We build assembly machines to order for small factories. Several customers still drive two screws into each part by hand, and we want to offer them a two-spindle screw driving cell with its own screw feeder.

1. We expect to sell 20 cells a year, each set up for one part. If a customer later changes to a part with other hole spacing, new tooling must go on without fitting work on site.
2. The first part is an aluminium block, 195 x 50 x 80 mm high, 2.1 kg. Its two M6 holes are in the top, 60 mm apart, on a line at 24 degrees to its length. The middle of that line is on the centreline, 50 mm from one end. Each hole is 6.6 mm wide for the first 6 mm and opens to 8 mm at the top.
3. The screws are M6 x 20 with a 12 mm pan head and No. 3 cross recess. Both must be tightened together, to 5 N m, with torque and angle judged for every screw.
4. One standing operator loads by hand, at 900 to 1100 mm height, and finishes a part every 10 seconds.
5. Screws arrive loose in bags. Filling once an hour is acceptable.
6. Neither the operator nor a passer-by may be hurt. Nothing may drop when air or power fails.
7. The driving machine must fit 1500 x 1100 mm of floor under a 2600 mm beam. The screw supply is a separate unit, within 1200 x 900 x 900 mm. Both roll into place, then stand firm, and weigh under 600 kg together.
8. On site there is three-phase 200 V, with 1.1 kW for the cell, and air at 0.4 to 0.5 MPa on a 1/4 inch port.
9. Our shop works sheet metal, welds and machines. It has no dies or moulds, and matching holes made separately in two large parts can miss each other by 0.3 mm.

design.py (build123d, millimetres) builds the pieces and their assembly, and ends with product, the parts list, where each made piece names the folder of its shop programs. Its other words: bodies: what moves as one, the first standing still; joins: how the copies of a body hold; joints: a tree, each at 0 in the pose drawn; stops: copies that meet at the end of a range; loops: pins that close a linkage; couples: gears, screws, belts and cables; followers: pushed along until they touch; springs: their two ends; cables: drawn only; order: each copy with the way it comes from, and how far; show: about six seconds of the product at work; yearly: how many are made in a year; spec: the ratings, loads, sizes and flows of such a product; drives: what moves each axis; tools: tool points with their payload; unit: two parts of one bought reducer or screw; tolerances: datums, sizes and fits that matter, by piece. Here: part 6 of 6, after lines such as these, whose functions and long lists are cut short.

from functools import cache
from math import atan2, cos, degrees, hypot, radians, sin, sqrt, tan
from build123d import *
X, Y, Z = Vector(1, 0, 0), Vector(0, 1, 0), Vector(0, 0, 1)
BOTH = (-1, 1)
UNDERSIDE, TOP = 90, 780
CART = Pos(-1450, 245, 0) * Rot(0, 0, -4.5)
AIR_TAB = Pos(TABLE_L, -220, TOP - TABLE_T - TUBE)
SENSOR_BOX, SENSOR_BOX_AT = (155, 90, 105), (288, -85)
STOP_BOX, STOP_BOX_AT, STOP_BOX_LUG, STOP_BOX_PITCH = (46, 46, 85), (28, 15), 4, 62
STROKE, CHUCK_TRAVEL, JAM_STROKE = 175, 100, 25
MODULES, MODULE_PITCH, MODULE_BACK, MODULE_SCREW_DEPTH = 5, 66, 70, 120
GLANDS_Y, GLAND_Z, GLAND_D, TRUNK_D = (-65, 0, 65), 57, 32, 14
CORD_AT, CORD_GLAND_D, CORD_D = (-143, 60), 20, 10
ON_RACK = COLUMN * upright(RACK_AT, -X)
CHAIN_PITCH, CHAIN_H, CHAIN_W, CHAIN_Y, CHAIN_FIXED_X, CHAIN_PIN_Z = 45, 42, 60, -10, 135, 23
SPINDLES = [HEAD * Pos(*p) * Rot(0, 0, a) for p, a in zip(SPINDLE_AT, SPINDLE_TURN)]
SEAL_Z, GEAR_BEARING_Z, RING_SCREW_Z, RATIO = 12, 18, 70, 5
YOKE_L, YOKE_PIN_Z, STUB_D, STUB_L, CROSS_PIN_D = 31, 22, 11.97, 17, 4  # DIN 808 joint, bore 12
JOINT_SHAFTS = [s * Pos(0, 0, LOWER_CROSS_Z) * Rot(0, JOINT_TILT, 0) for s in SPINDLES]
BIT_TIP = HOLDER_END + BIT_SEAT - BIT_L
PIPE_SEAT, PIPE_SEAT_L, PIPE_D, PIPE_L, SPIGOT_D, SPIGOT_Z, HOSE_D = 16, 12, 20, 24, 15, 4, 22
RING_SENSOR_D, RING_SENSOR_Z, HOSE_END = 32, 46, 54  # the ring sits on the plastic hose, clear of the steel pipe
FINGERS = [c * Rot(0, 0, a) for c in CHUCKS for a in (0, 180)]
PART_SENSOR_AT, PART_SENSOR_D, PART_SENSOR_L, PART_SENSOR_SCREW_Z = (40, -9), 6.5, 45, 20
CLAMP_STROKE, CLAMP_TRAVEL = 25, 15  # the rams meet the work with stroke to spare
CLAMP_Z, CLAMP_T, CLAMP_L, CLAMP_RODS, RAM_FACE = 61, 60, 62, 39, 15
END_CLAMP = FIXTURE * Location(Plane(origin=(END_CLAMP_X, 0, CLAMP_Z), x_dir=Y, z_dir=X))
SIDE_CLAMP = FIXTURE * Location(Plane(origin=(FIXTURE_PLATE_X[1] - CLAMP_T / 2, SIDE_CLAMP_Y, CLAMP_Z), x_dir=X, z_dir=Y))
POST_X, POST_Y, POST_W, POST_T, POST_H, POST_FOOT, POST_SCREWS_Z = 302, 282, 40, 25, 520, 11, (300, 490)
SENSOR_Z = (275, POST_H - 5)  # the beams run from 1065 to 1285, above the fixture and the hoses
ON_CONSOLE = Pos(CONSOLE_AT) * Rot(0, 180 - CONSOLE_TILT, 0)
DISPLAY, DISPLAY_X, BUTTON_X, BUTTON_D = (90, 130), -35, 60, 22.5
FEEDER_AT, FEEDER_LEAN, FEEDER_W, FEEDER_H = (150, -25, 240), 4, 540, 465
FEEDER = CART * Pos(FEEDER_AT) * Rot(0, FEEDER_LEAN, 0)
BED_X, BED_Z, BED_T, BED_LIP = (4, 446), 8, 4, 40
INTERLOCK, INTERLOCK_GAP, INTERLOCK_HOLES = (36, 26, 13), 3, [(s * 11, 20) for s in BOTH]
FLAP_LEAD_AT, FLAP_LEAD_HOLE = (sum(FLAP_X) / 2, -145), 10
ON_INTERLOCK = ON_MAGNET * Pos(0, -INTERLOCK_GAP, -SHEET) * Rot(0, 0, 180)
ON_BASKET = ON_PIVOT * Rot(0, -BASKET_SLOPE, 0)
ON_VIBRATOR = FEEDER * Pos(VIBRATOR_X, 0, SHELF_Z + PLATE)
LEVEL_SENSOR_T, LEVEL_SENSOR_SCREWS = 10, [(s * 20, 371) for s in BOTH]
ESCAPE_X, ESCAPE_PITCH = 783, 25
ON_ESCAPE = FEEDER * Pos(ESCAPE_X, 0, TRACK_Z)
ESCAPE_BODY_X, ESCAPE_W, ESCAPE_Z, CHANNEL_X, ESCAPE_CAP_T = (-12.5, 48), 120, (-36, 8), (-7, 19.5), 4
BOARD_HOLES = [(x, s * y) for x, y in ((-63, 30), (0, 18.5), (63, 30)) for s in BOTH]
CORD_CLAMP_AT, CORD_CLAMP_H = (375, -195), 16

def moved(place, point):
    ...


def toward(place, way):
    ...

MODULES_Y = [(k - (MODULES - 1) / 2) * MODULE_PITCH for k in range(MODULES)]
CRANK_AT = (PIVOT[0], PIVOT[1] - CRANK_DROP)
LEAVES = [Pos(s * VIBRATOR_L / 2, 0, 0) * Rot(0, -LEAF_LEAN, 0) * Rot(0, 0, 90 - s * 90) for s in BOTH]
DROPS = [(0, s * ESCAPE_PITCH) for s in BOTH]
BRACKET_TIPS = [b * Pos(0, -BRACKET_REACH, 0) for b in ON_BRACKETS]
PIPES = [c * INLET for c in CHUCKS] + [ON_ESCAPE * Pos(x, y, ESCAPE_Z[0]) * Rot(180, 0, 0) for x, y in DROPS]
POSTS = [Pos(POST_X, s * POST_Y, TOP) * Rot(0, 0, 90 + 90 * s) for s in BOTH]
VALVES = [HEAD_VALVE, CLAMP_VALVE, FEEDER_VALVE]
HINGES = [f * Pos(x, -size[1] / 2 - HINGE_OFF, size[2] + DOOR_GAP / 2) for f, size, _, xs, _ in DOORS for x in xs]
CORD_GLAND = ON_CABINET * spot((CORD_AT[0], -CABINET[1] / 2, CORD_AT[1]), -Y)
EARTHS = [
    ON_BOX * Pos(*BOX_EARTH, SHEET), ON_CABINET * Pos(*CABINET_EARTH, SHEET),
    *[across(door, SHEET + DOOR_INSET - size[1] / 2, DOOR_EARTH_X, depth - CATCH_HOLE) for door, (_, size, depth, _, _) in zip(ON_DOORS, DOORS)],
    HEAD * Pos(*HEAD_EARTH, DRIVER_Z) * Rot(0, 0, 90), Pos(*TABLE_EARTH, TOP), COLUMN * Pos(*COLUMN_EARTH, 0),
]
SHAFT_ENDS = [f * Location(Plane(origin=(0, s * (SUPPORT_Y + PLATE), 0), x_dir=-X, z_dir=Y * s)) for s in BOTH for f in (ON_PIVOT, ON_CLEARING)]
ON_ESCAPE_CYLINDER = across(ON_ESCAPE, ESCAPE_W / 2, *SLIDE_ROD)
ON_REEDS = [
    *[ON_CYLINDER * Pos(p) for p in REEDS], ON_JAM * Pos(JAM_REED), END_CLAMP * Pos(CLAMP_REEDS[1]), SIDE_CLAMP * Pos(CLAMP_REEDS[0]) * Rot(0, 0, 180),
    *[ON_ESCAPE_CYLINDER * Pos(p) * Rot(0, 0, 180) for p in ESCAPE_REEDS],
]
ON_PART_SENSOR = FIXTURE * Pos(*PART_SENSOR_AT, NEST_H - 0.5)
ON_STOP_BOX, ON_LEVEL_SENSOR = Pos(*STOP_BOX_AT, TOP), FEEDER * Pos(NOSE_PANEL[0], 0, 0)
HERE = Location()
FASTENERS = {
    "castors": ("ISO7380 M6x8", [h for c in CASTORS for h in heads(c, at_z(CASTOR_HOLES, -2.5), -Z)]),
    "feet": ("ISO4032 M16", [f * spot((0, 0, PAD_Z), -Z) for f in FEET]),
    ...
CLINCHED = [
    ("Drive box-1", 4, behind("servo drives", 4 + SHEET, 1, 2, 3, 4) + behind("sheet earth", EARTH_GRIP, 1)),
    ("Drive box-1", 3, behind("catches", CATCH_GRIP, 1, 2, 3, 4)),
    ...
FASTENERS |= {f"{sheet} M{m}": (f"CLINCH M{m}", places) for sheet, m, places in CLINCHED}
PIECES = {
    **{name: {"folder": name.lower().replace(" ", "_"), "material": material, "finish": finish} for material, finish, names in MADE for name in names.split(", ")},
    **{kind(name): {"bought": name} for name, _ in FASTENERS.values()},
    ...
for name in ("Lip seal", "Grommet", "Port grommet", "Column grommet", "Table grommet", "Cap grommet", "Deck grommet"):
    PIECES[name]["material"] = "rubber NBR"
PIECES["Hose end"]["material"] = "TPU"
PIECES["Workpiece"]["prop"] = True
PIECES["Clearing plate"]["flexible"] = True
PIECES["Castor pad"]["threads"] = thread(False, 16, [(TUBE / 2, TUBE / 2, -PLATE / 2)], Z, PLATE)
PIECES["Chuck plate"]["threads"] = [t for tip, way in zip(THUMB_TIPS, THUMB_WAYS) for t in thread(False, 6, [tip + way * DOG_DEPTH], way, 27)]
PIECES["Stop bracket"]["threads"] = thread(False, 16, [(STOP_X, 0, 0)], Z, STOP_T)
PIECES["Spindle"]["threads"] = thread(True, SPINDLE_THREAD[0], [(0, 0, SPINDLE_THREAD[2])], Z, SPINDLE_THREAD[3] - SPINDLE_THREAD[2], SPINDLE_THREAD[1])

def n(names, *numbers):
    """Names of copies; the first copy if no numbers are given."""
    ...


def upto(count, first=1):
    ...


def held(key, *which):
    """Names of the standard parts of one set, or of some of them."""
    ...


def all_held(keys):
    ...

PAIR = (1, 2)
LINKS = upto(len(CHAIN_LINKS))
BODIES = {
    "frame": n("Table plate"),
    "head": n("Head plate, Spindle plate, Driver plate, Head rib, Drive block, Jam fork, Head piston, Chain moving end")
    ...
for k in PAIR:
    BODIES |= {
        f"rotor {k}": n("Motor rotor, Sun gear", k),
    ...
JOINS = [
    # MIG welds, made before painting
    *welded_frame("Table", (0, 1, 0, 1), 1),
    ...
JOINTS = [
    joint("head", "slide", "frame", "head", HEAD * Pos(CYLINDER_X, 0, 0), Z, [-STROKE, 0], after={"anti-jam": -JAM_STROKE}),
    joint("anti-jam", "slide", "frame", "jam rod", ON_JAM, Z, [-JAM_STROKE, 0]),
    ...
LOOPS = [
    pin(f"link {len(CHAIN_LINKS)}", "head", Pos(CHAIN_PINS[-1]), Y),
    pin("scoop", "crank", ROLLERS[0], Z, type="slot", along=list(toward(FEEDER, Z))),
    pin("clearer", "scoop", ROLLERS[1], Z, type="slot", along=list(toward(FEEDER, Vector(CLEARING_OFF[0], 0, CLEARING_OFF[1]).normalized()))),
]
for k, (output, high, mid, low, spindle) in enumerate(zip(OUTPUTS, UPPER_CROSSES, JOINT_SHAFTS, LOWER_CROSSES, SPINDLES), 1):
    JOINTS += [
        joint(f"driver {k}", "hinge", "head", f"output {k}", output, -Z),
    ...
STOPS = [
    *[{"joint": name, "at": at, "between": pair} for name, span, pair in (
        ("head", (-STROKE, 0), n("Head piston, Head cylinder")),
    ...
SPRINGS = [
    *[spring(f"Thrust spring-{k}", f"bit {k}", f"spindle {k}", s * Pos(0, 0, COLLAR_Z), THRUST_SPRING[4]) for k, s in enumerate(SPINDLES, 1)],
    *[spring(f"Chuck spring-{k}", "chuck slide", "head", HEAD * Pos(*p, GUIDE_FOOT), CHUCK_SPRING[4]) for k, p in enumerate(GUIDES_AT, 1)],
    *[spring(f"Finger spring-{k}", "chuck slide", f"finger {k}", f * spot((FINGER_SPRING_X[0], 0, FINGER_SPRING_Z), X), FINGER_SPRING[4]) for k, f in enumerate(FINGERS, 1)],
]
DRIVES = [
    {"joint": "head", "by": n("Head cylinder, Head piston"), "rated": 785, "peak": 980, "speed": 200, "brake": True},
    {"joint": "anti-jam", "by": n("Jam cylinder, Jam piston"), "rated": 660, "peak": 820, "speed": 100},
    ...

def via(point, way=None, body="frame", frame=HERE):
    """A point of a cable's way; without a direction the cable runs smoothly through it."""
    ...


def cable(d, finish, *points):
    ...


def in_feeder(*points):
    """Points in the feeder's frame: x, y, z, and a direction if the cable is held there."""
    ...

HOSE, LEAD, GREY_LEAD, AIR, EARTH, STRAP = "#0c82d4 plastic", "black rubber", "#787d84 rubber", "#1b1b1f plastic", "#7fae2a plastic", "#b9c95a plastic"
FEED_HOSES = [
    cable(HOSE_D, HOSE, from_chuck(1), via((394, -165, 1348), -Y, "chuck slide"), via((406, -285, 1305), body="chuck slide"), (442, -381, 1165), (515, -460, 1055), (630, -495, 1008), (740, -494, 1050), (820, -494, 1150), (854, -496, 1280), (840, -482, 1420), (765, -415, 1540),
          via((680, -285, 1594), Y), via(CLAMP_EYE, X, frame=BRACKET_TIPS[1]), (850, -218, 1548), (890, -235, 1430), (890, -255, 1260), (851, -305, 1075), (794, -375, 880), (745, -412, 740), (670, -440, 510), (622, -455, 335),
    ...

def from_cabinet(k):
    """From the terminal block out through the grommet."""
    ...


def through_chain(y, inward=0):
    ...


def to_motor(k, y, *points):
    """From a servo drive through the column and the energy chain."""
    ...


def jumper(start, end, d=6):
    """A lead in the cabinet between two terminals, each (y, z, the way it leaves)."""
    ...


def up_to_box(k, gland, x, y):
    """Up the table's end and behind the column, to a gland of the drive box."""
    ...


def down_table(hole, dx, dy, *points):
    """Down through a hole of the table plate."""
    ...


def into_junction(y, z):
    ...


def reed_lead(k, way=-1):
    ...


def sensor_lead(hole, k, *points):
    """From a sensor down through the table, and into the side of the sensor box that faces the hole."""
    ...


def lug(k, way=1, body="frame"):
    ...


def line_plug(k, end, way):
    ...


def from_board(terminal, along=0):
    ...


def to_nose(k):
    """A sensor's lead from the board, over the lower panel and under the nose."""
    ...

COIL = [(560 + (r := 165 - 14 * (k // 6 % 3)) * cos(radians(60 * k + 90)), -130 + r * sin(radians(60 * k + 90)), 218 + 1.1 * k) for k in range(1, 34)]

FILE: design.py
# Supply: 200 V three-phase, 15 A, by the mains cord and the terminal block to the breaker.
# 200 V, 2 x 2.8 A (8.5 A peak): breaker, three poles of the contactor, power cable, both servo drives.
# 24 V, 6.3 A: from the power supply to PLC, the three safety relays, display, monitor modules, tower, valves and sensors (2.5 A), and through the contactor's fourth pole to the feeder's board (1.6 A).
# The stop buttons of console, stop box and pendant: safety relay. It opens the contactor, which cuts both servo drives and the whole feeder, and vents the air by the dump valve.
# The area sensor: guard relay. The two start buttons: two-hand relay. Their contacts lie in series in the drives' safe torque off and in the common of the head and clamp valves; the mains stay on.
# The beams are too near the work for a hand to be stopped in time, so both buttons are held until the clamps are shut and the screws are driven; the area sensor guards against a second person.
# Each spindle motor and its encoder: its servo drive, by a power and an encoder cable through the energy chain; both drives: PLC, by the control cable.
# The monitor modules judge each screw by the torque and the angle that its drive reports, which reach them by control cable and rack cable.
# Earth: from the terminal block to cabinet, table and column, by the power cable to the drive box, from each box to its door, and through the energy chain to the head.
# Tower and chuck passage sensors: monitor modules, by the rack cable and the leads from module to module. Pendant stop button: by the grey cable.
# Reed switches of head, anti-jam cylinder and clamps, and the part sensor: sensor box. It, start and stop buttons, display, area sensor, and head, clamp and dump valves: junction box, by the table cable.
# Feeder motor, solenoid, valves, passage and level sensors and the escapement's reed switches: feeder board, by the feeder cable from the junction box.
# The PLC stops the scoop while the level sensor sees a full rail. The flap switch lies in the scoop motor's own lead, and cuts it when the filling flap is lifted.
# Air, 0.4 to 0.5 MPa: filter regulator, three valve manifolds, cylinders and blow fittings. When it is vented, the rod lock holds the head.
CABLES = [
    *FEED_HOSES,
    cable(CORD_D, LEAD, via((1045, 88, 277.5), -Z), (1058, 150, 208), via((0, 0, -20), Z, frame=CORD_GLAND), via((0, 0, 40), Z, frame=CORD_GLAND), (1060, 470, 320), (1035, 420, 650), (1025, 320, 760),
          (1090, 235, 705), (1195, 197, 632), (1245, 170, 510), (1250, 130, 375), (1250, 35, 264), (1245, -20, 150), via((1245, -20, 10), -Z)),  # mains cord
    cable(TRUNK_D, LEAD, *up_to_box(1, -75, 1040, -140), (862, -68, 1640), via((862, -60, 1751), Z)),  # power cable
    cable(TRUNK_D, LEAD, *up_to_box(2, 55, 1024, -165), (862, 40, 1640), via((862, 20, 1751), Z)),  # control cable
    cable(TRUNK_D, GREY_LEAD, *up_to_box(0, -10, 1058, -152), (855, -22, 1640), via((848, -40, 1751), Z)),  # safe torque off
    cable(8, LEAD, via((885, -60, 1751), -Z), (885, -20, 1705), via((885, 20, 1751), Z)),  # power and control, from drive to drive
    cable(9, GREY_LEAD, *from_cabinet(3), (1050, -190, 230), (1065, -200, 380), line_plug(2, -1, 1)),  # rack cable
    cable(9, GREY_LEAD, line_plug(2, 1, 1), (1128, -170, 700), (1165, -150, 830), (1125, -155, 965), (1030, -165, 985), (930, -170, 940), (830, -175, 1000), via((766, -175, 1240), Z), via((766, -175, 1285), Z), via((717, -175, 1345), -X)),
    *[cable(5, GREY_LEAD, via((70, a + 14, MODULE_BACK), -Z, frame=ON_RACK), via((70, (a + b) / 2, MODULE_BACK - 22), Y, frame=ON_RACK), via((70, b - 14, MODULE_BACK), Z, frame=ON_RACK)) for a, b in zip(MODULES_Y, MODULES_Y[1:])],  # from module to module
    cable(12, LEAD, *from_cabinet(4), (1045, -200, 200), (1020, -300, 330), (1050, -380, 600), (1020, -430, 660), (975, -440, 590), (917, -448, 388), (818, -422, 153), (635, -345, 12), (429, -402, 99), (295, -416, 320), (245, -400, 520),
          (215, -320, 610), into_junction(-290, 620)),  # table cable
    cable(9, GREY_LEAD, via((493, 250, 235), -Y), (480, 110, 220), *COIL, (800, -230, 235), (930, -215, 190), (1040, -170, 185), *[(body, at, -way) for body, at, way in from_cabinet(5)[::-1]]),  # pendant cable
    jumper((10, 327.5, 1), (10, 427.5, -1), 8), jumper((0, 512.5, 1), (76, 510, 1), 8), jumper((78, 430, -1), (28, 327.5, 1), 8), jumper((22, 512.5, 1), (275, 530, 1)),  # 200 V
    jumper((245, 530, 1), (92, 510, 1)), jumper((100, 430, -1), (44, 327.5, 1)), jumper((275, 410, -1), (275, 345, 1)), jumper((245, 410, -1), (94, 327.5, 1)),  # 24 V
    jumper((170, 525, 1), (106, 510, 1), 4), jumper((130, 525, 1), (210, 525, 1), 4), *[jumper((y, 415, -1), (end, 327.5, 1)) for y, end in ((130, 56), (170, 66), (210, 76))], jumper((190, 345, 1), (86, 327.5, 1)),  # relays and PLC
    cable(4, EARTH, lug(2), (1022, 160, 228), (1028, 110, 238), via((1031, 98, 272.5), Z)),
    cable(4, EARTH, lug(1), via((835, -45, 1751), Z)),
    cable(4, EARTH, lug(1), (828, -10, 1700), (832, -10, 1930), (838, -22, 1985), via((815, -26, 2007), -X), via((785, -26, 2007), -X), via((750, CHAIN_Y, 2050), Z), via((750, CHAIN_Y, 2100), Z),
          *through_chain(CHAIN_Y, 10), via((511, CHAIN_Y, 1975), -Z, "head"), via((538, -22, 1932), body="head"), lug(5, -1, "head")),
    cable(4, EARTH, lug(3, 1, "box door"), (922, 76, 1625), (885, 70, 1595), (845, 25, 1650), lug(1, -1)),
    cable(4, EARTH, lug(4, 1, "cabinet door"), (1145, 325, 160), (1040, 235, 235), lug(2, -1)),
    *[cable(4, EARTH, via((1040 + 2 * s, 98, 277.5), -Z), *[via((1082 + 2 * s, y, 202), -Y) for y in (-75, -100)], (1060, -168 + 2 * s, 215), (1012, -184 + 4 * s, 340), (1014, -184 + 6 * s, 740), (993, -184 + 6 * s, 802), *end)
      for s, end in ((-1, [lug(6, -1)]), (1, [(890, -145, 835), lug(7, -1)]))],
    cable(8, LEAD, *to_motor(0, -25, (443, -27, 1985), (456.5, -39, 2090, Z))),
    cable(6, LEAD, *to_motor(0, -15, (441, -15, 1985), (450, -18, 2150), (456, -38, 2220), (456, -78, 2240), (456, -119, 2218), (456.5, -117, 2130, -Z))),
    cable(8, LEAD, *to_motor(1, -5, (415, -4, 1990), (383.5, -6.5, 2090, Z))),
    cable(6, LEAD, *to_motor(1, 5, (420, 10, 1985), (392, 14, 2150), (384, -5, 2220), (383, -45, 2240), (383, -86, 2218), (383.5, -84.5, 2130, -Z))),
    cable(5, GREY_LEAD, via((0, 0, -14), -Z, frame=BRACKET_TIPS[0]), (720, -205, 1740), (770, -235, 1600), line_plug(1, 1, -1)),  # tower
    cable(5, GREY_LEAD, line_plug(1, -1, -1), (803, -215, 1300), (785, -190, 1235), via((757, -180, 1262), Z), via((757, -180, 1290), Z), via((717, -225, 1400), -X)),
    cable(5, LEAD, via((730, -140, 1200), X), (755, -150, 1160), (745, -180, 1000), (650, -280, 830), (400, -215, 800), (285, -212, 818), *down_table(0, 7, 9, (225, -205, 720), into_junction(-200, 715))),  # head valves
    cable(5, LEAD, via((1012, -235, 703), -X), (800, -228, 655), (330, -262, 655), into_junction(-262, 655)),  # dump valve
    cable(4, LEAD, via((RING_SENSOR_D / 2, 0, RING_SENSOR_Z), X, "chuck slide", PIPES[1]), via((432, -125, 1312), body="chuck slide"), (510, -205, 1245), (585, -229, 1310), via((630, -229, 1355), X)),  # passage sensors
    cable(4, LEAD, via((-RING_SENSOR_D / 2, 0, RING_SENSOR_Z), -X, "chuck slide", PIPES[0]), *[via(p, body="chuck slide") for p in ((486, -55, 1306), (486, -130, 1304))], (530, -225, 1240), (580, -290, 1305), via((630, -295, 1355), X)),
    *[sensor_lead(1, k, reed_lead(k + 1), *way, (612, 40 + 3 * k, 1040), (604, 90 + 3 * k, 975), (590, 185 + 3 * k, 885))
      for k, way in enumerate(([], [via((648, 36, 1120), -Z)], [via((639, 36, 1110), -Z)], [(640, 46, 1988), via((655, 51, 1962), -Z), via((655, 51, 1120), -Z)]))],  # head and anti-jam cylinder
    sensor_lead(0, 0, reed_lead(5), via((108, -62, 1057), -X), (88, -80, 1035), (105, -130, 975), (140, -182, 915), (210, -210, 840)),  # clamps
    sensor_lead(0, 1, reed_lead(6), via((555, -193, 1057), -Y), (555, -218, 1030), (550, -215, 950), (490, -200, 825), (300, -205, 812)),
    sensor_lead(0, 2, via((0, 0, -PART_SENSOR_L), -Z, frame=ON_PART_SENSOR), via((0, 0, -PART_SENSOR_L - 25), -Z, frame=ON_PART_SENSOR), (425, -66, 845), (340, -120, 805), (270, -195, 818)),
    cable(8, LEAD, via((SENSOR_BOX_AT[0] - SENSOR_BOX[0] / 2, SENSOR_BOX_AT[1], 700), -X), via((130, -170, 690), -Y)),
    cable(6, LEAD, via((POST_X, 260, TOP + SENSOR_Z[0]), -Z), via((POST_X, 260, 850), -Z), (330, 235, 803), (460, 215, 815), *down_table(1, -10, 6, (420, 150, 665), (270, -150, 645), into_junction(-205, 670))),  # area sensor
    cable(6, LEAD, via((POST_X, -260, TOP + SENSOR_Z[0]), -Z), via((POST_X, -260, 850), -Z), (280, -243, 818), *down_table(0, 10, -6, (215, -240, 690), into_junction(-240, 680))),
    cable(8, LEAD, via((DISPLAY_X, 0, 35), Z, frame=ON_CONSOLE), (110, 205, 860), (190, 228, 810), (420, 205, 815), (485, 225, 830), *down_table(1, 2, 10, (420, 170, 640), (250, -160, 620), into_junction(-210, 620))),  # display
    cable(5, LEAD, via((BUTTON_X, 0, 42), Z, frame=ON_CONSOLE), (70, 190, 850), (190, 212, 803), (420, 190, 805), (490, 205, 820), *down_table(1, 10, 0, (430, 150, 620), (250, -170, 600), into_junction(-222, 600))),  # stop buttons
    cable(5, LEAD, via((STOP_BOX[0] / 2, 0, 20), X, frame=ON_STOP_BOX), (140, -30, 786), (200, -130, 790), (222, -200, 815), *down_table(0, -12, 2, (200, -232, 738), into_junction(-235, 730))),
    cable(6, LEAD, via((-45, -350, 724), -Z), (-25, -315, 660), via((55, -290, 640), X)),  # start buttons
    cable(6, LEAD, via((45, 430, 724), -Z), (70, 400, 665), (88, 300, 650), (90, 100, 660), via((90, -170, 660), -Y)),
    cable(5, LEAD, via((160, -220, 822), Y), (190, -195, 830), *down_table(0, -6, 10, (205, -222, 712), into_junction(-222, 708))),  # clamp valves
    cable(10, LEAD, via((105, -200, 570), -Z), (40, -160, 330), (-150, -60, 180), (-380, -20, 190), *in_feeder((640, -215, 25), (452, -196, 20, -X), *[(CORD_CLAMP_AT[0] + s * 12, CORD_CLAMP_AT[1], BED_Z + BED_T + 5, -X) for s in (1, -1)], (290, -180, 45), (200, -120, 92), (185, 0, 98), (200, 120, 92), (265, 165, 45), (330, 142, 38), (350, 131, 76, Z))),  # feeder cable
    cable(4, LEAD, from_board(0), *in_feeder((380, 175, 185), (290, 175, 190), (205, 125, 180), (175, 0, 135), (160, -125, 160), (90, -150, 300), (*FLAP_LEAD_AT, FEEDER_H - 20, Z), (*FLAP_LEAD_AT, FEEDER_H - 1, Z)),
          via((0, INTERLOCK[1], INTERLOCK[2] - 3), -Y, frame=ON_INTERLOCK)),  # flap switch
    cable(5, LEAD, from_board(1), *in_feeder((398, 155, 195), (405, 200, 245), (374, 200, CRANK_AT[1], -X))),  # feeder motor
    cable(5, LEAD, from_board(2), *in_feeder((320, 160, 172), (215, 125, 150), (190, 0, 120), (215, -130, 160), (295, -195, 205), (350, -171, 225, Y))),  # feeder valves
    cable(5, LEAD, from_board(4), *in_feeder((335, 136, 190), (415, 140, 208), (432, 150, 270), (470, 120, 335), (520, 18, 352, -Y))),  # solenoid
    *[cable(4, LEAD, *to_nose(k), *in_feeder((660, 30 * s + 20, 225), (710, 40 * s, 310)), via((-RING_SENSOR_D / 2, 0, RING_SENSOR_Z), X, frame=pipe)) for k, s, pipe in zip((-2, -1), BOTH, PIPES[2:])],  # passage sensors
    cable(4, LEAD, *to_nose(0), *in_feeder((635, 110, 235), (630, 80, 330)), via((LEVEL_SENSOR_T / 2, 27, LEVEL_SENSOR_SCREWS[0][1]), -Y, frame=ON_LEVEL_SENSOR)),  # level sensor
    *[cable(3, LEAD, *to_nose(k), *in_feeder((660, 140 + 4 * k, 235), (760, 150 + 4 * k, 390), (779 + 10 * k, 135, 448)), via((0, 3, 13), -Z, frame=ON_REEDS[5 + k])) for k in PAIR],  # escapement
    cable(10, AIR, via((43, -76, 5), -Y, frame=AIR_TAB), (1050, -375, 660), (1030, -395, 400), (1025, -385, 160), (1030, -300, 70), (1040, -100, 20), (1040, 100, 6)),  # air supply
    cable(8, AIR, via((1025, -282, 745), -Y), (1010, -320, 790), (900, -300, 820), (770, -200, 940), via((722, -143, 1140), Z)),
    cable(8, AIR, via((1012, -251, 700), -X), (800, -250, 670), (330, -235, 690), via((232, -238, 760), Z), via((232, -238, 780), Z), via((205, -243, 802), -X), via((175, -245, 802), -X)),
    cable(8, AIR, via((85, -245, 798), -X), (-20, -240, 790), (-45, -220, 500), (-160, -90, 200), (-380, -45, 200), *in_feeder((640, -235, 35), (452, -222, 32, -X), (420, -205, 100), (395, -134, 185, Z))),
    cable(6, AIR, via((680, -143, 1155), -X), (618, -130, 1160), (612, -70, 1155), via((623, -41, 1107), -Z)),  # head cylinder
    cable(6, AIR, via((680, -143, 1185), -X), (620, -140, 1160), (608, -80, 1126), (630, -44, 1145), via((643, -41, 1200), Z), via((643, -41, 1324), Z)),
    cable(4, AIR, via((680, -143, 1170), -X), (616, -135, 1152), (610, -75, 1134), (634, -44, 1152), via((654, -45, 1200), Z), via((654, -45, 1375), Z), via((654, -32, 1395), Y)),  # rod lock
    *[cable(4, AIR, via((680, -143 + dy, 1215), -X), (612, -138 + dy, 1165), (606 + dy / 2, -80, 1120), (630, -46, 1128 + dy), via((x, -51, 1200), Z), via((x, -51, 1995), Z), ((x + port) / 2, -46, 2025), via((port, -40, 2005), -Z))
      for x, port, dy in ((655, 626, 0), (661, 618, -5))],  # anti-jam cylinder
    *[cable(6, AIR, via((100 + 10 * k, -262, 835), Z), (105 + 20 * k, -195, 900), (118 + 35 * k, -135, 975), via((-CLAMP_T / 2, 0, z), X, frame=END_CLAMP)) for k, z in enumerate((-50, -12))],  # end clamp
    *[cable(6, AIR, via((125 + 10 * k, -262, 835), Z), (190, -240 + 8 * k, 880), (330, -235 + 8 * k, 860), (480, -240 + 8 * k, 880), (533 + 44 * k, -235, 965), via((22 * s, 0, -CLAMP_L), Z, frame=SIDE_CLAMP)) for k, s in enumerate(BOTH)],  # side clamp
    *[cable(4, AIR, *in_feeder((380 + 5 * s, -171, 195, -Y), (425, -185 + 5 * s, 260), (480, -150, 400), (660, -60, 500 + 5 * s), (ESCAPE_X - 20, s * ESCAPE_PITCH, 490), (ESCAPE_X, s * ESCAPE_PITCH, 460, -Z))) for s in BOTH],  # blow air
    *[cable(4, AIR, *in_feeder((350 + 5 * s, -171, 195, -Y), (410, -200, 280), (490, -170, 405 + 5 * s), (660, 0, 475)), via((-14.5, 0, 25 + 18 * s), X, frame=ON_ESCAPE_CYLINDER)) for s in BOTH],  # escapement
    *[cable(8, STRAP, via((x, -390, 105), Z), (x, -384, 205), (x + 5, -290, 262), (x + 15, -130, 262), (x + 20, 60, 250), (far - 8, 240, 230), (far, 362, 224), (far, 388, 206), via((far, 390, 105), -Z)) for x, far in ((455, 575), (643, 680))],  # lashing of the step board
    *[cable(8, STRAP, *[via(p[:3], *p[3:], frame=CART) for p in ((x, -380, 100, Z), (x, -376, 152), (x + 25, -165, 234), (x + 30, 25, 238), (x + 30, 215, 234), (x + 30, 376, 152), (x + 30, 380, 100, -Z))]) for x in (705, 915)],  # lashing of the tray
]


def put(names, way=None, travel=100, frame=HERE):
    return {"put": names, **({} if way is None else {"from": list(toward(frame, way)), "travel": travel})}

def one_by_one(names, way, travel=100, frame=HERE):
    return [put([name], way, travel, frame) for name in names]


def fasten(key, *which, travel=None):
    """Steps that put in the standard parts of a set, each along its own axis."""
    name, places = FASTENERS[key]
    size, steps = (name.split()[1] + "x20").split("x"), {}
    for k in which or upto(len(places)):
        steps.setdefault(tuple(round(c, 6) for c in toward(places[k - 1], Z)), []).extend(held(key, k))
    return [{"put": names, "from": list(way), "travel": travel or max(float(size[1]), 10) + 15} for way, names in steps.items()]


def group(name, steps, way, travel=200, frame=HERE):
    return [{"group": name, "steps": steps}, put([f"@{name}"], way, travel, frame)]


def nutted(sheet):
    """Steps that lay down a sheet and press in its clinch nuts."""
    return [put([sheet]), *[step for name, m, _ in CLINCHED if name == sheet for step in fasten(f"{sheet} M{m}", travel=10)]]


def bearing(k, way, travel=150):
    return put(n("Bearing inner ring, Bearing outer ring", k), way, travel)


def running_gear(first):
    """Castors and feet of one frame."""
    four = range(first, first + 4)
    return [put(n("Castor pad", *four), -Z), *[put(n("Castor fork, Castor wheel", k), -Z) for k in four], *fasten("castors", *range(4 * first - 3, 4 * first + 13), travel=100),
            *[step for k in four for step in group(f"foot {k}", [put(n("Levelling foot", k)), put(held("feet", k), Z)], -Z)]]


def spindle_steps(k):
    s = SPINDLES[k - 1]
    return group(f"spindle {k}", [
        put(n("Spindle", k)), bearing(2 * k - 1, Z), put(n("Inner spacer", k), Z), put(n("Outer spacer", k), Z), bearing(2 * k, Z), put(n("Bearing housing", k), Z),
        put(n("Inner spacer", k + 4), Z), *fasten("spindles", k, travel=40), put(n("Bearing cap", k), -Z), put(n("Thrust spring", k), -Z), put(n("Bit shaft", k), -Z, 150),
        put(n("Float key", k), Y, 30, s), *fasten("floats", k), put(n("Bit holder", k), -Z), *fasten("holders", k), put(n("Bit", k), -Z),
    ], -Z, 120) + fasten("housings", *range(4 * k - 3, 4 * k + 1), travel=380)


def driver_steps(k):
    mid, first = JOINT_SHAFTS[k - 1], 4 * k - 3
    joint_shaft = [
        put(n("Joint shaft", k)), put(n("Joint yoke", first, first + 1) + n("Joint cross", k), -Z, 40, mid), *fasten("yokes", first + 1),
        put(n("Joint yoke", first + 2, first + 3) + n("Joint cross", k + 2), Z, 40, mid), *fasten("yokes", first + 2),
    ]
    shaft = [put(n("Output shaft", k)), bearing(2 * k + 4, -Z), put(n("Inner spacer", k + 2), -Z, 150), put(n("Outer spacer", k + 2), -Z, 150), bearing(2 * k + 3, -Z)]  # pressed on by their inner rings
    driver = [
        put(n("Gear housing", k)), put(n("Lip seal", k), Z), *group(f"output shaft {k}", shaft, Z, 170), put(n("Ring gear, Planet carrier, Sun gear", k), Z), *fasten("ring gears", k),
        put(n("Motor stator, Motor rotor, Motor encoder", k) + n("Motor plug", 2 * k - 1, 2 * k), Z), *fasten("motors", *range(first, first + 4)),
    ]
    return [
        {"group": f"joint shaft {k}", "steps": joint_shaft}, {"put": [f"@joint shaft {k}"], "path": [[0, 0, STUB_L + 1], [0, -150, 0]]}, put(held("yokes", first), -Y, 150, SPINDLES[0]),
        *group(f"driver {k}", driver, Z), *fasten("gear housings", *range(first, first + 4)), put(held("yokes", first + 3), -Y, 150, SPINDLES[0]),
    ]


def chuck_steps(k):
    fingers = [step for f in (2 * k - 1, 2 * k) for step in one_by_one(n("Finger spring, Chuck finger", f), X, 40, FINGERS[f - 1])]
    return group(f"chuck {k}", [put(n("Chuck body", k)), *fingers, *fasten("fingers", 2 * k - 1, 2 * k), put(n("Feed pipe", k), Z, 40, PIPES[k - 1]), *fasten("feed pipes", k), *hose_steps(k)], -Z)


def hose_steps(k):
    return one_by_one(n("Hose end, Hose clip, Passage sensor", k), Z, 70, PIPES[k - 1])


def door_steps(name, hinges, catch, catches, lug):
    """catch names the halves on box and door, and catches are the numbers of their places."""
    screws, (hooks, keepers) = [j for k in catches for j in (2 * k - 1, 2 * k)], [n(half, *upto(len(catches))) for half in catch.split(", ")]
    steps = [*nutted(f"{name}-1"), *earth_steps(lug), put(n("Hinge eye half", *hinges), Y), put(keepers, -Y), *fasten("keepers", *screws)]
    return [{"group": name, "steps": steps}, {"put": [f"@{name}"], "path": [[0, 0, 25], [150, 0, 0]], "turn": {"at": list(HINGES[hinges[0] - 1].position), "axis": [0, 0, 1], "angle": 90}}, put(hooks, -Y), *fasten("catches", *screws)]


def reed_steps(*which):
    return [step for k in which for step in (put(n("Reed switch", k), Y, 20, ON_REEDS[k - 1]), *fasten("reed switches", k))]


def earth_steps(k):
    return [*one_by_one(n("Toothed washer, Earth lug", k), Z, 100, EARTHS[k - 1]), *(fasten("sheet earth", k) if k <= 4 else fasten("plate earth", k - 4))]


def valve_steps(k):
    return [put(n("Valve block", k) + n("Valve coil", *range(3 * k - 2, 3 * k + 1)), Z, 80, VALVES[k - 1]), *fasten("valves", 2 * k - 1, 2 * k)]


TABLE_STEPS = [
    put(n("Table leg", *upto(4))), put(n("Table long rail", *PAIR), -Z), put(n("Table cross rail", *PAIR), -Z), put(n("Table long rail", 3, 4), Z), put(n("Table cross rail", 3, 4, 5), Z),
    put(n("Table plate"), Z), put(n("Mounting tab"), -X), put(n("Mounting tab", 2), Y), put(n("Mounting tab", 3), X), put(n("Cabinet shelf"), -Z), *running_gear(1),
]
COLUMN_STEPS = [
    put(n("Riser", *PAIR), Z), put(n("Base plate"), Z), *fasten("base"),
    *fasten("base dowels"),  # their holes are drilled and reamed through base plate, risers and table plate together
    *group("column", [put(n("Column foot")), put(n("Column tube"), Z), put(n("Column cap"), Z), put(n("Guide bar", *PAIR), -X)], Z), *fasten("column"),
    *fasten("column dowels"),  # their holes are drilled and reamed through foot and base plate together, with the column aligned and bolted down
    put(n("Cap grommet"), Z, 30), put(n("Guide rail", *PAIR), -X), *fasten("rails"), put(n("Guide carriage", *PAIR), Z, 320), put(n("Guide carriage", 3, 4), Z, 160),
    *group("cylinder", [put(n("Head cylinder, Head piston")), *reed_steps(1, 2, 3), put(n("Drive block"), Z), *fasten("piston")], -X), *fasten("cylinder"),
    put(n("Top plate"), -X), *fasten("top plate"),
    *group("anti-jam", [put(n("Jam cylinder, Jam piston")), *reed_steps(4), put(held("jam rod"), -Z), *fasten("jam lock", travel=260), *fasten("jam stop", 1, travel=50), *fasten("jam stop", 2, travel=50)], Z, 270), *fasten("jam cylinder"),
]
HEAD_STEPS = [
    *group("head", [
        put(n("Head plate")), *group("spindle plate", [put(n("Spindle plate")), *fasten("deck dowels", 1, 2)], -X), *group("driver plate", [put(n("Driver plate")), *fasten("deck dowels", 3, 4)], -X),
        *fasten("decks"), *fasten("carriage pins"), put(n("Head rib"), Y), *fasten("rib"), put(n("Jam fork"), X), *fasten("fork"), *earth_steps(5),
    ], -X), *fasten("carriages"), *fasten("drive block"), put(n("Ball bush", *PAIR), -Z, 120), *fasten("ball bushes"),
    put(n("Chain fixed end"), Z), *fasten("chain foot"), put(n("Chain moving end"), Z), *fasten("chain head"),
    *spindle_steps(1), *spindle_steps(2), *driver_steps(1), *driver_steps(2),
    {"group": "chuck slide", "steps": [
        put(n("Chuck plate")), *chuck_steps(1), *chuck_steps(2), *fasten("chucks"), put(n("Guide rod", *PAIR), Z), *fasten("guide rods"), put(n("Chuck spring", *PAIR), Z, 420), *fasten("spring seats", travel=130),
    ]}, {"put": ["@chuck slide"], "path": [[0, 0, -135], [-400, -300, 0]]},
    *[{"put": [name], "path": [[0, 0, 35], [0, 120 * s, 0]]} for name, s in zip(all_held("home washers, home nuts"), (1, -1) * 3)],
    *group("stop", [put(n("Stop bracket")), put(held("stop rod"), Z), *[step for k in upto(3) for step in fasten("stop nuts", k, travel=180)]], -Y), *fasten("stop bracket"),
    *[{"put": n("Chain link", k), "in_place": "opened"} for k in LINKS],  # the cheeks of each link are sprung over the pins of the next
]
FIXTURE_STEPS = [
    *group("fixture", [
        put(n("Fixture plate")), *fasten("nest dowels"), put(n("Pedestal", *upto(4)), -Z), *fasten("pedestals"), put(n("Clamp stand"), Z), *fasten("stand"), put(n("Clamp upright"), X), *fasten("upright"),
        put(n("Clamp cylinder, Clamp ram", 1), Z), put(n("Clamp cylinder, Clamp ram", 2), Z), *fasten("clamps"), *reed_steps(5, 6), put(n("Pusher"), X, 30), put(n("Jaw pad"), Y, 30), *fasten("pad"),
        *group("nest", [put(n("Nest")), *fasten("nest pins"), put(n("Part sensor"), -Z, 60), *fasten("part sensor")], Z), *fasten("nest"),
        put(n("Guard post"), Z), *fasten("guard post"), put(n("Side guard"), -Y), *fasten("guard"),
    ], -X, 650), put(held("pedestal dowels", *PAIR), -Z, 45), *fasten("pedestal feet"),
    *fasten("pedestal dowels", 3, 4),  # their holes are drilled and reamed through fixture plate and pedestals together, with the nest centred under the bits
    {"put": n("Workpiece"), "path": [[-10, 0, 0], [0, 0, 90], [-400, 0, 0]]},
    *[step for k in PAIR for step in group(f"post {k}", [put(n("Sensor post", k)), put(n("Area sensor, Sensor window", k), Y, 50, POSTS[k - 1]), *fasten("area sensors", 2 * k - 1, 2 * k)], Z)], *fasten("posts"),
]
OUTFIT_STEPS = [
    put(n("Name plate"), -Y), put(n("Side bracket", *PAIR), -Y), put(n("Side bracket", 3), Y), *fasten("brackets"),
    put(n("Tower pole, Tower base, Green lamp, Amber lamp, Red lamp") + n("Tower ring", 1, 2, 3), Z), put(n("Hose clamp", *PAIR), Z, 40), *fasten("bracket nuts", travel=20),
    *valve_steps(1), put(n("Rack"), -Y), *fasten("rack"), put(n("Port grommet", 3), -Z, 30), *[put(n("Module", k) + n("Module terminal", 2 * k - 1, 2 * k), -X, 110) for k in upto(MODULES)], *fasten("modules"),
    put(n("Cover spacer", 1, 2, 3), -Y), put(n("Cover spacer", 4, 5, 6), Y), *group("cover", [put(n("Head cover")), put(n("Cover side"), Y)], -X, 400), *fasten("cover"),
    *earth_steps(6), *earth_steps(7), put(n("Table grommet", *PAIR), Z, 30), put(n("Column grommet", *PAIR), X, 30), put(n("Box rail", *PAIR), X),
    *group("drive box", [*nutted("Drive box-1"), put(n("Box rim"), X), put(n("Port grommet", *PAIR), X, 30), put(n("Hinge pin half", *PAIR), Y), put(n("Gland", 1, 2, 3), -Z), put(n("Gland nut", 1, 2, 3), Z, 30)], X), *fasten("box"),
    put(n("Servo drive", *PAIR), X, 150), *fasten("servo drives"), *earth_steps(1), put(n("Box gasket"), X), *door_steps("Box door", PAIR, "Catch body, Catch keeper", PAIR, 3),
    *group("cabinet", [*nutted("Cabinet-1"), put(n("Cabinet rim"), X), put(n("Hinge pin half", 3, 4), Y), put(n("Grommet"), -Y), put(n("Cord gland"), Y), put(n("Cord gland nut"), -Y, 30)], X, 250), *fasten("cabinet"),
    *group("upper rail", [put(n("DIN rail")), *one_by_one(n("Power supply, Guard relay, Safety relay, Two-hand relay, Contactor, Breaker"), X)], X),
    *group("lower rail", [put(n("DIN rail", 2)), *one_by_one(n("PLC, Terminal block"), X)], X), *fasten("DIN rails"), *earth_steps(2), put(n("Cabinet gasket"), X), *door_steps("Cabinet door", (3, 4), "Latch hook, Latch case", (3,), 4),
    put(n("Regulator body, Regulator knob, Regulator bowl"), -Y), put(n("Start box, Start knob"), -Y), put(n("Start box, Start knob", 2), -X), *fasten("tabs"),
    put(n("Junction box, Sensor box"), -Z), *fasten("junction"), *valve_steps(2), put(n("Stop box, Stop knob"), -X), *fasten("stop box"), put(n("Line plug", *PAIR), -Y),
    put(n("Console leg", *PAIR), Z), *fasten("console leg"),
    *group("console", [put(n("Console")), put(n("Display, Stop button"), -Z, 60, ON_CONSOLE), put(n("Button nut"), Z, 60, ON_CONSOLE)], Z), *fasten("console"), *fasten("console nuts", travel=15),
    *group("step", [put(n("Step end", *PAIR)), put(n("Step side", *PAIR), Z), put(n("Step deck"), Z), *fasten("step"), put(n("Step mat"), Z)], -Y, 800), put(n("Pendant box, Pendant knob"), Z),
]
FEEDER_STEPS = [
    put(n("Feeder bed")), put(n("Near support, Far support"), Z, 100, FEEDER), put(n("Vibrator shelf"), Z, 250, FEEDER), put(n("Outrigger"), -Z, 100, FEEDER),
    *[step for k in upto(4) for step in group(f"feeder foot {k}", [put(n("Foot stem, Foot pad", k)), put(held("under bed", k), Z, 80, FEEDER)], -Z, 100, FEEDER)], *fasten("over bed", travel=80),
    put(n("Shaft bush"), -Y, 30, FEEDER), put(n("Shaft bush", 3), Y, 30, FEEDER), put(n("Gear motor, Gear motor shaft"), Y, 100, FEEDER), *fasten("gear motor"),
    *group("crank", [put(n("Crank disc")), put(n("Slip hub"), Y, 30, FEEDER), *fasten("crank disc"), put(n("Cam follower"), -Y, 30, FEEDER), *fasten("cam followers", 1)], -Y, 60, FEEDER), *fasten("crank"),
    put(n("Scoop arm"), -Y, 30, FEEDER), put(n("Scoop"), Z, 350, FEEDER), put(n("Scoop shaft"), -Y, 290, FEEDER), *fasten("shaft pins", 1, 2),
    {"group": "vibrator", "steps": [
        put(n("Vibrator base")), put(n("Solenoid"), Z, 50, FEEDER), *fasten("solenoid"), put(n("Rail carrier"), Z, 50, FEEDER),
        *[put(names, X, 30, ON_VIBRATOR * leaf) for k, leaf in enumerate(LEAVES, 1) for names in (n("Leaf spring", k), n("Leaf clamp", 2 * k - 1, 2 * k))], *fasten("leaves"),
        put(n("Rail plate", *PAIR), Z, 50, FEEDER), put(n("Strip carrier"), -Y, 30, FEEDER), *fasten("rail plates"), *fasten("rail nuts"), put(n("Head strip"), Z, 30, FEEDER), *fasten("head strip"),
    ]}, {"put": ["@vibrator"], "path": [list(toward(FEEDER, way)) for way in (X * 25, Z * 30, X * 90, Z * 250)]}, *fasten("vibrator"),
    *group("basket", [
        put(n("Basket end")), put(n("Basket half", *PAIR), X, 50, ON_BASKET), put(n("Basket gate"), Z, 50, FEEDER), put(n("Scoop guard"), Z, 150, ON_BASKET), *fasten("scoop guard"),
    ], Z, 300, ON_BASKET), *fasten("basket"),
    put(n("Shaft bush", 2), -Y, 30, FEEDER), put(n("Shaft bush", 4), Y, 30, FEEDER), put(n("Clearing shaft"), -Y, 280, FEEDER), put(n("Clearing lever"), Y, 30, FEEDER), *fasten("shaft pins", 4),
    *[put(n("Set collar", k), Z, 30, end) for k, end in enumerate(SHAFT_ENDS[:3], 1)], *fasten("collars"),
    *group("tail", [put(n("Tail lever")), put(n("Cam follower", 2), -Y, 30, FEEDER), *fasten("cam followers", 2)], Y, 30, FEEDER), *fasten("shaft pins", 3),
    put(n("Clearing plate"), Z, 80, FEEDER), *fasten("clearing plate"),
    *group("escapement", [
        put(n("Escapement body")), put(n("Feed pipe", 3, 4), -Z, 40, FEEDER), *fasten("feed pipes", 3, 4), *hose_steps(3), *hose_steps(4),
        *group("slide", [put(n("Escapement cylinder, Escapement piston")), *reed_steps(7, 8), put(n("Escapement slide"), -Y, 30, FEEDER)], Z, 50, FEEDER), *fasten("escapement cylinder"),
        put(n("Escapement cap"), Z, 30, FEEDER), put(n("Blow fitting", *PAIR), Z, 30, FEEDER),
    ], Z, 150, FEEDER), *fasten("escapement"),
    put(n("Board spacer", *upto(len(BOARD_HOLES))), Y, 30, FEEDER), put(n("Vibrator board"), Y, 30, FEEDER), *fasten("board"), *valve_steps(3), put(n("Cord clamp"), Z, 40, FEEDER), *fasten("cord clamp"),
    put(n("Stay"), -Y, 30, FEEDER), put(n("Stay", 2), Y, 30, FEEDER), *group("Lower panel", nutted("Lower panel-1"), X, 120, FEEDER),
    *[step for name, way in (("Rear panel", -X), ("Nose panel", -Z), ("Feeder near side", -Y), ("Feeder far side", Y)) for step in group(name, nutted(f"{name}-1"), way, 120, FEEDER)], *fasten("sides"),
    put(n("Flush pull, Edge guard"), -Y, 40, FEEDER), put(n("Flush pull", 2), Y, 40, FEEDER), {"put": n("Level sensor"), "path": [list(toward(FEEDER, way)) for way in (X * 10, Z * -53, Y * -120)]}, *fasten("level sensor"),
    *group("rear lid", [put(n("Feeder lid")), put(n("Lid end"), -Z, 80, FEEDER)], Z, 100, FEEDER), put(n("Feeder lid", 2), Z, 100, FEEDER), *fasten("lids"),
    *group("fill deck", [
        *nutted("Fill deck-1"), *group("fill flap", nutted("Fill flap-1"), Z, 30, FEEDER), put(n("Flap hinge fixed leaf, Flap hinge moving leaf"), Z, 30, FEEDER),
        put(n("Flap switch, Flap magnet, Deck grommet"), Z, 30, FEEDER), *fasten("interlock"),
    ], Z, 100, FEEDER), *fasten("fill deck"),
]
CART_STEPS = [
    put(n("Cart leg", *upto(4))), put(n("Cart long rail", *PAIR), -Z), put(n("Cart cross rail", *PAIR), -Z), put(n("Cart floor"), Z, 700), put(n("Cart long rail", 3, 4), Z), put(n("Cart cross rail", 3), Z),
    put(n("Leg cap", *upto(4)), Z), *running_gear(5),
    *group("feeder", FEEDER_STEPS, -X, 1100, CART), put(n("Catch tray"), X, 400, CART), put(n("Cart cover"), Z),
]

# The blast that sends a screw: from each blow fitting through the slide's pocket into the feed pipe
BLOW_WAYS = [
    {"of": "air", "bar": 0.3, "in": list(moved(ON_ESCAPE, (x, y, ESCAPE_Z[1] + ESCAPE_CAP_T + 16))), "out": list(moved(pipe, (0, 0, PIPE_L - 2))), "open": {"escapement": at}, "bore": 2}
    for (x, y), pipe, at in zip(DROPS, PIPES[2:], (ESCAPE_PITCH, 0))
]
TURNS = 720
product = {
    "name": "Two-spindle screw driving cell with feeder",
    "yearly": 20,
    "pieces": PIECES,
    "bodies": BODIES,
    "joins": JOINS,
    "joints": JOINTS,
    "stops": STOPS,
    "loops": LOOPS,
    "couples": [{"follows": f"rotor {k}", "drive": f"driver {k}", "ratio": RATIO, "between": n("Sun gear, Planet carrier", k), "unit": True} for k in PAIR],
    "followers": [{"joint": "chucks", "between": n("Chuck plate") + held("stop nuts", 3), "toward": -1}],
    "springs": SPRINGS,
    "drives": DRIVES,
    "tools": [{"on": f"Bit-{k}", "at": list(moved(s, (0, 0, BIT_TIP))), "payload_kg": 0.01} for k, s in enumerate(SPINDLES, 1)],
    "cables": CABLES,
    "tolerances": {"together": [["Column foot", "Base plate"], ["Base plate", "Riser"], ["Riser", "Table plate"], ["Fixture plate", "Pedestal"]]},
    "order": TABLE_STEPS + COLUMN_STEPS + HEAD_STEPS + FIXTURE_STEPS + OUTFIT_STEPS + group("cart", CART_STEPS, -X, 300),
    "show": [
        {"move": {"end clamp": CLAMP_TRAVEL, "side clamp": CLAMP_TRAVEL, "crank": 180, "escapement": ESCAPE_PITCH}, "seconds": 1},
        {"move": {"head": JAM_STROKE - STROKE, "crank": 300, "escapement": 0}, "seconds": 1.2},
        {"move": {"head": -STROKE, "anti-jam": -JAM_STROKE, "driver 1": TURNS, "driver 2": TURNS, "float 1": 4, "float 2": 4, "crank": 500, **{f"finger {k}": 5.5 for k in upto(4)}}, "seconds": 2, "steady": True},
        {"light": True, "seconds": 0.3},
        {"move": {"head": JAM_STROKE - STROKE, "anti-jam": 0, "float 1": 0, "float 2": 0, "crank": 540, **{f"finger {k}": 0 for k in upto(4)}}, "seconds": 0.4},
        {"move": {"head": 0, "crank": 660}, "seconds": 1},
        {"move": {"end clamp": 0, "side clamp": 0, "crank": 720}, "seconds": 0.5},
    ],
    "spec": {"grams": 513000, "volts": 200, "watts": 1100, "flows": BLOW_WAYS},
}
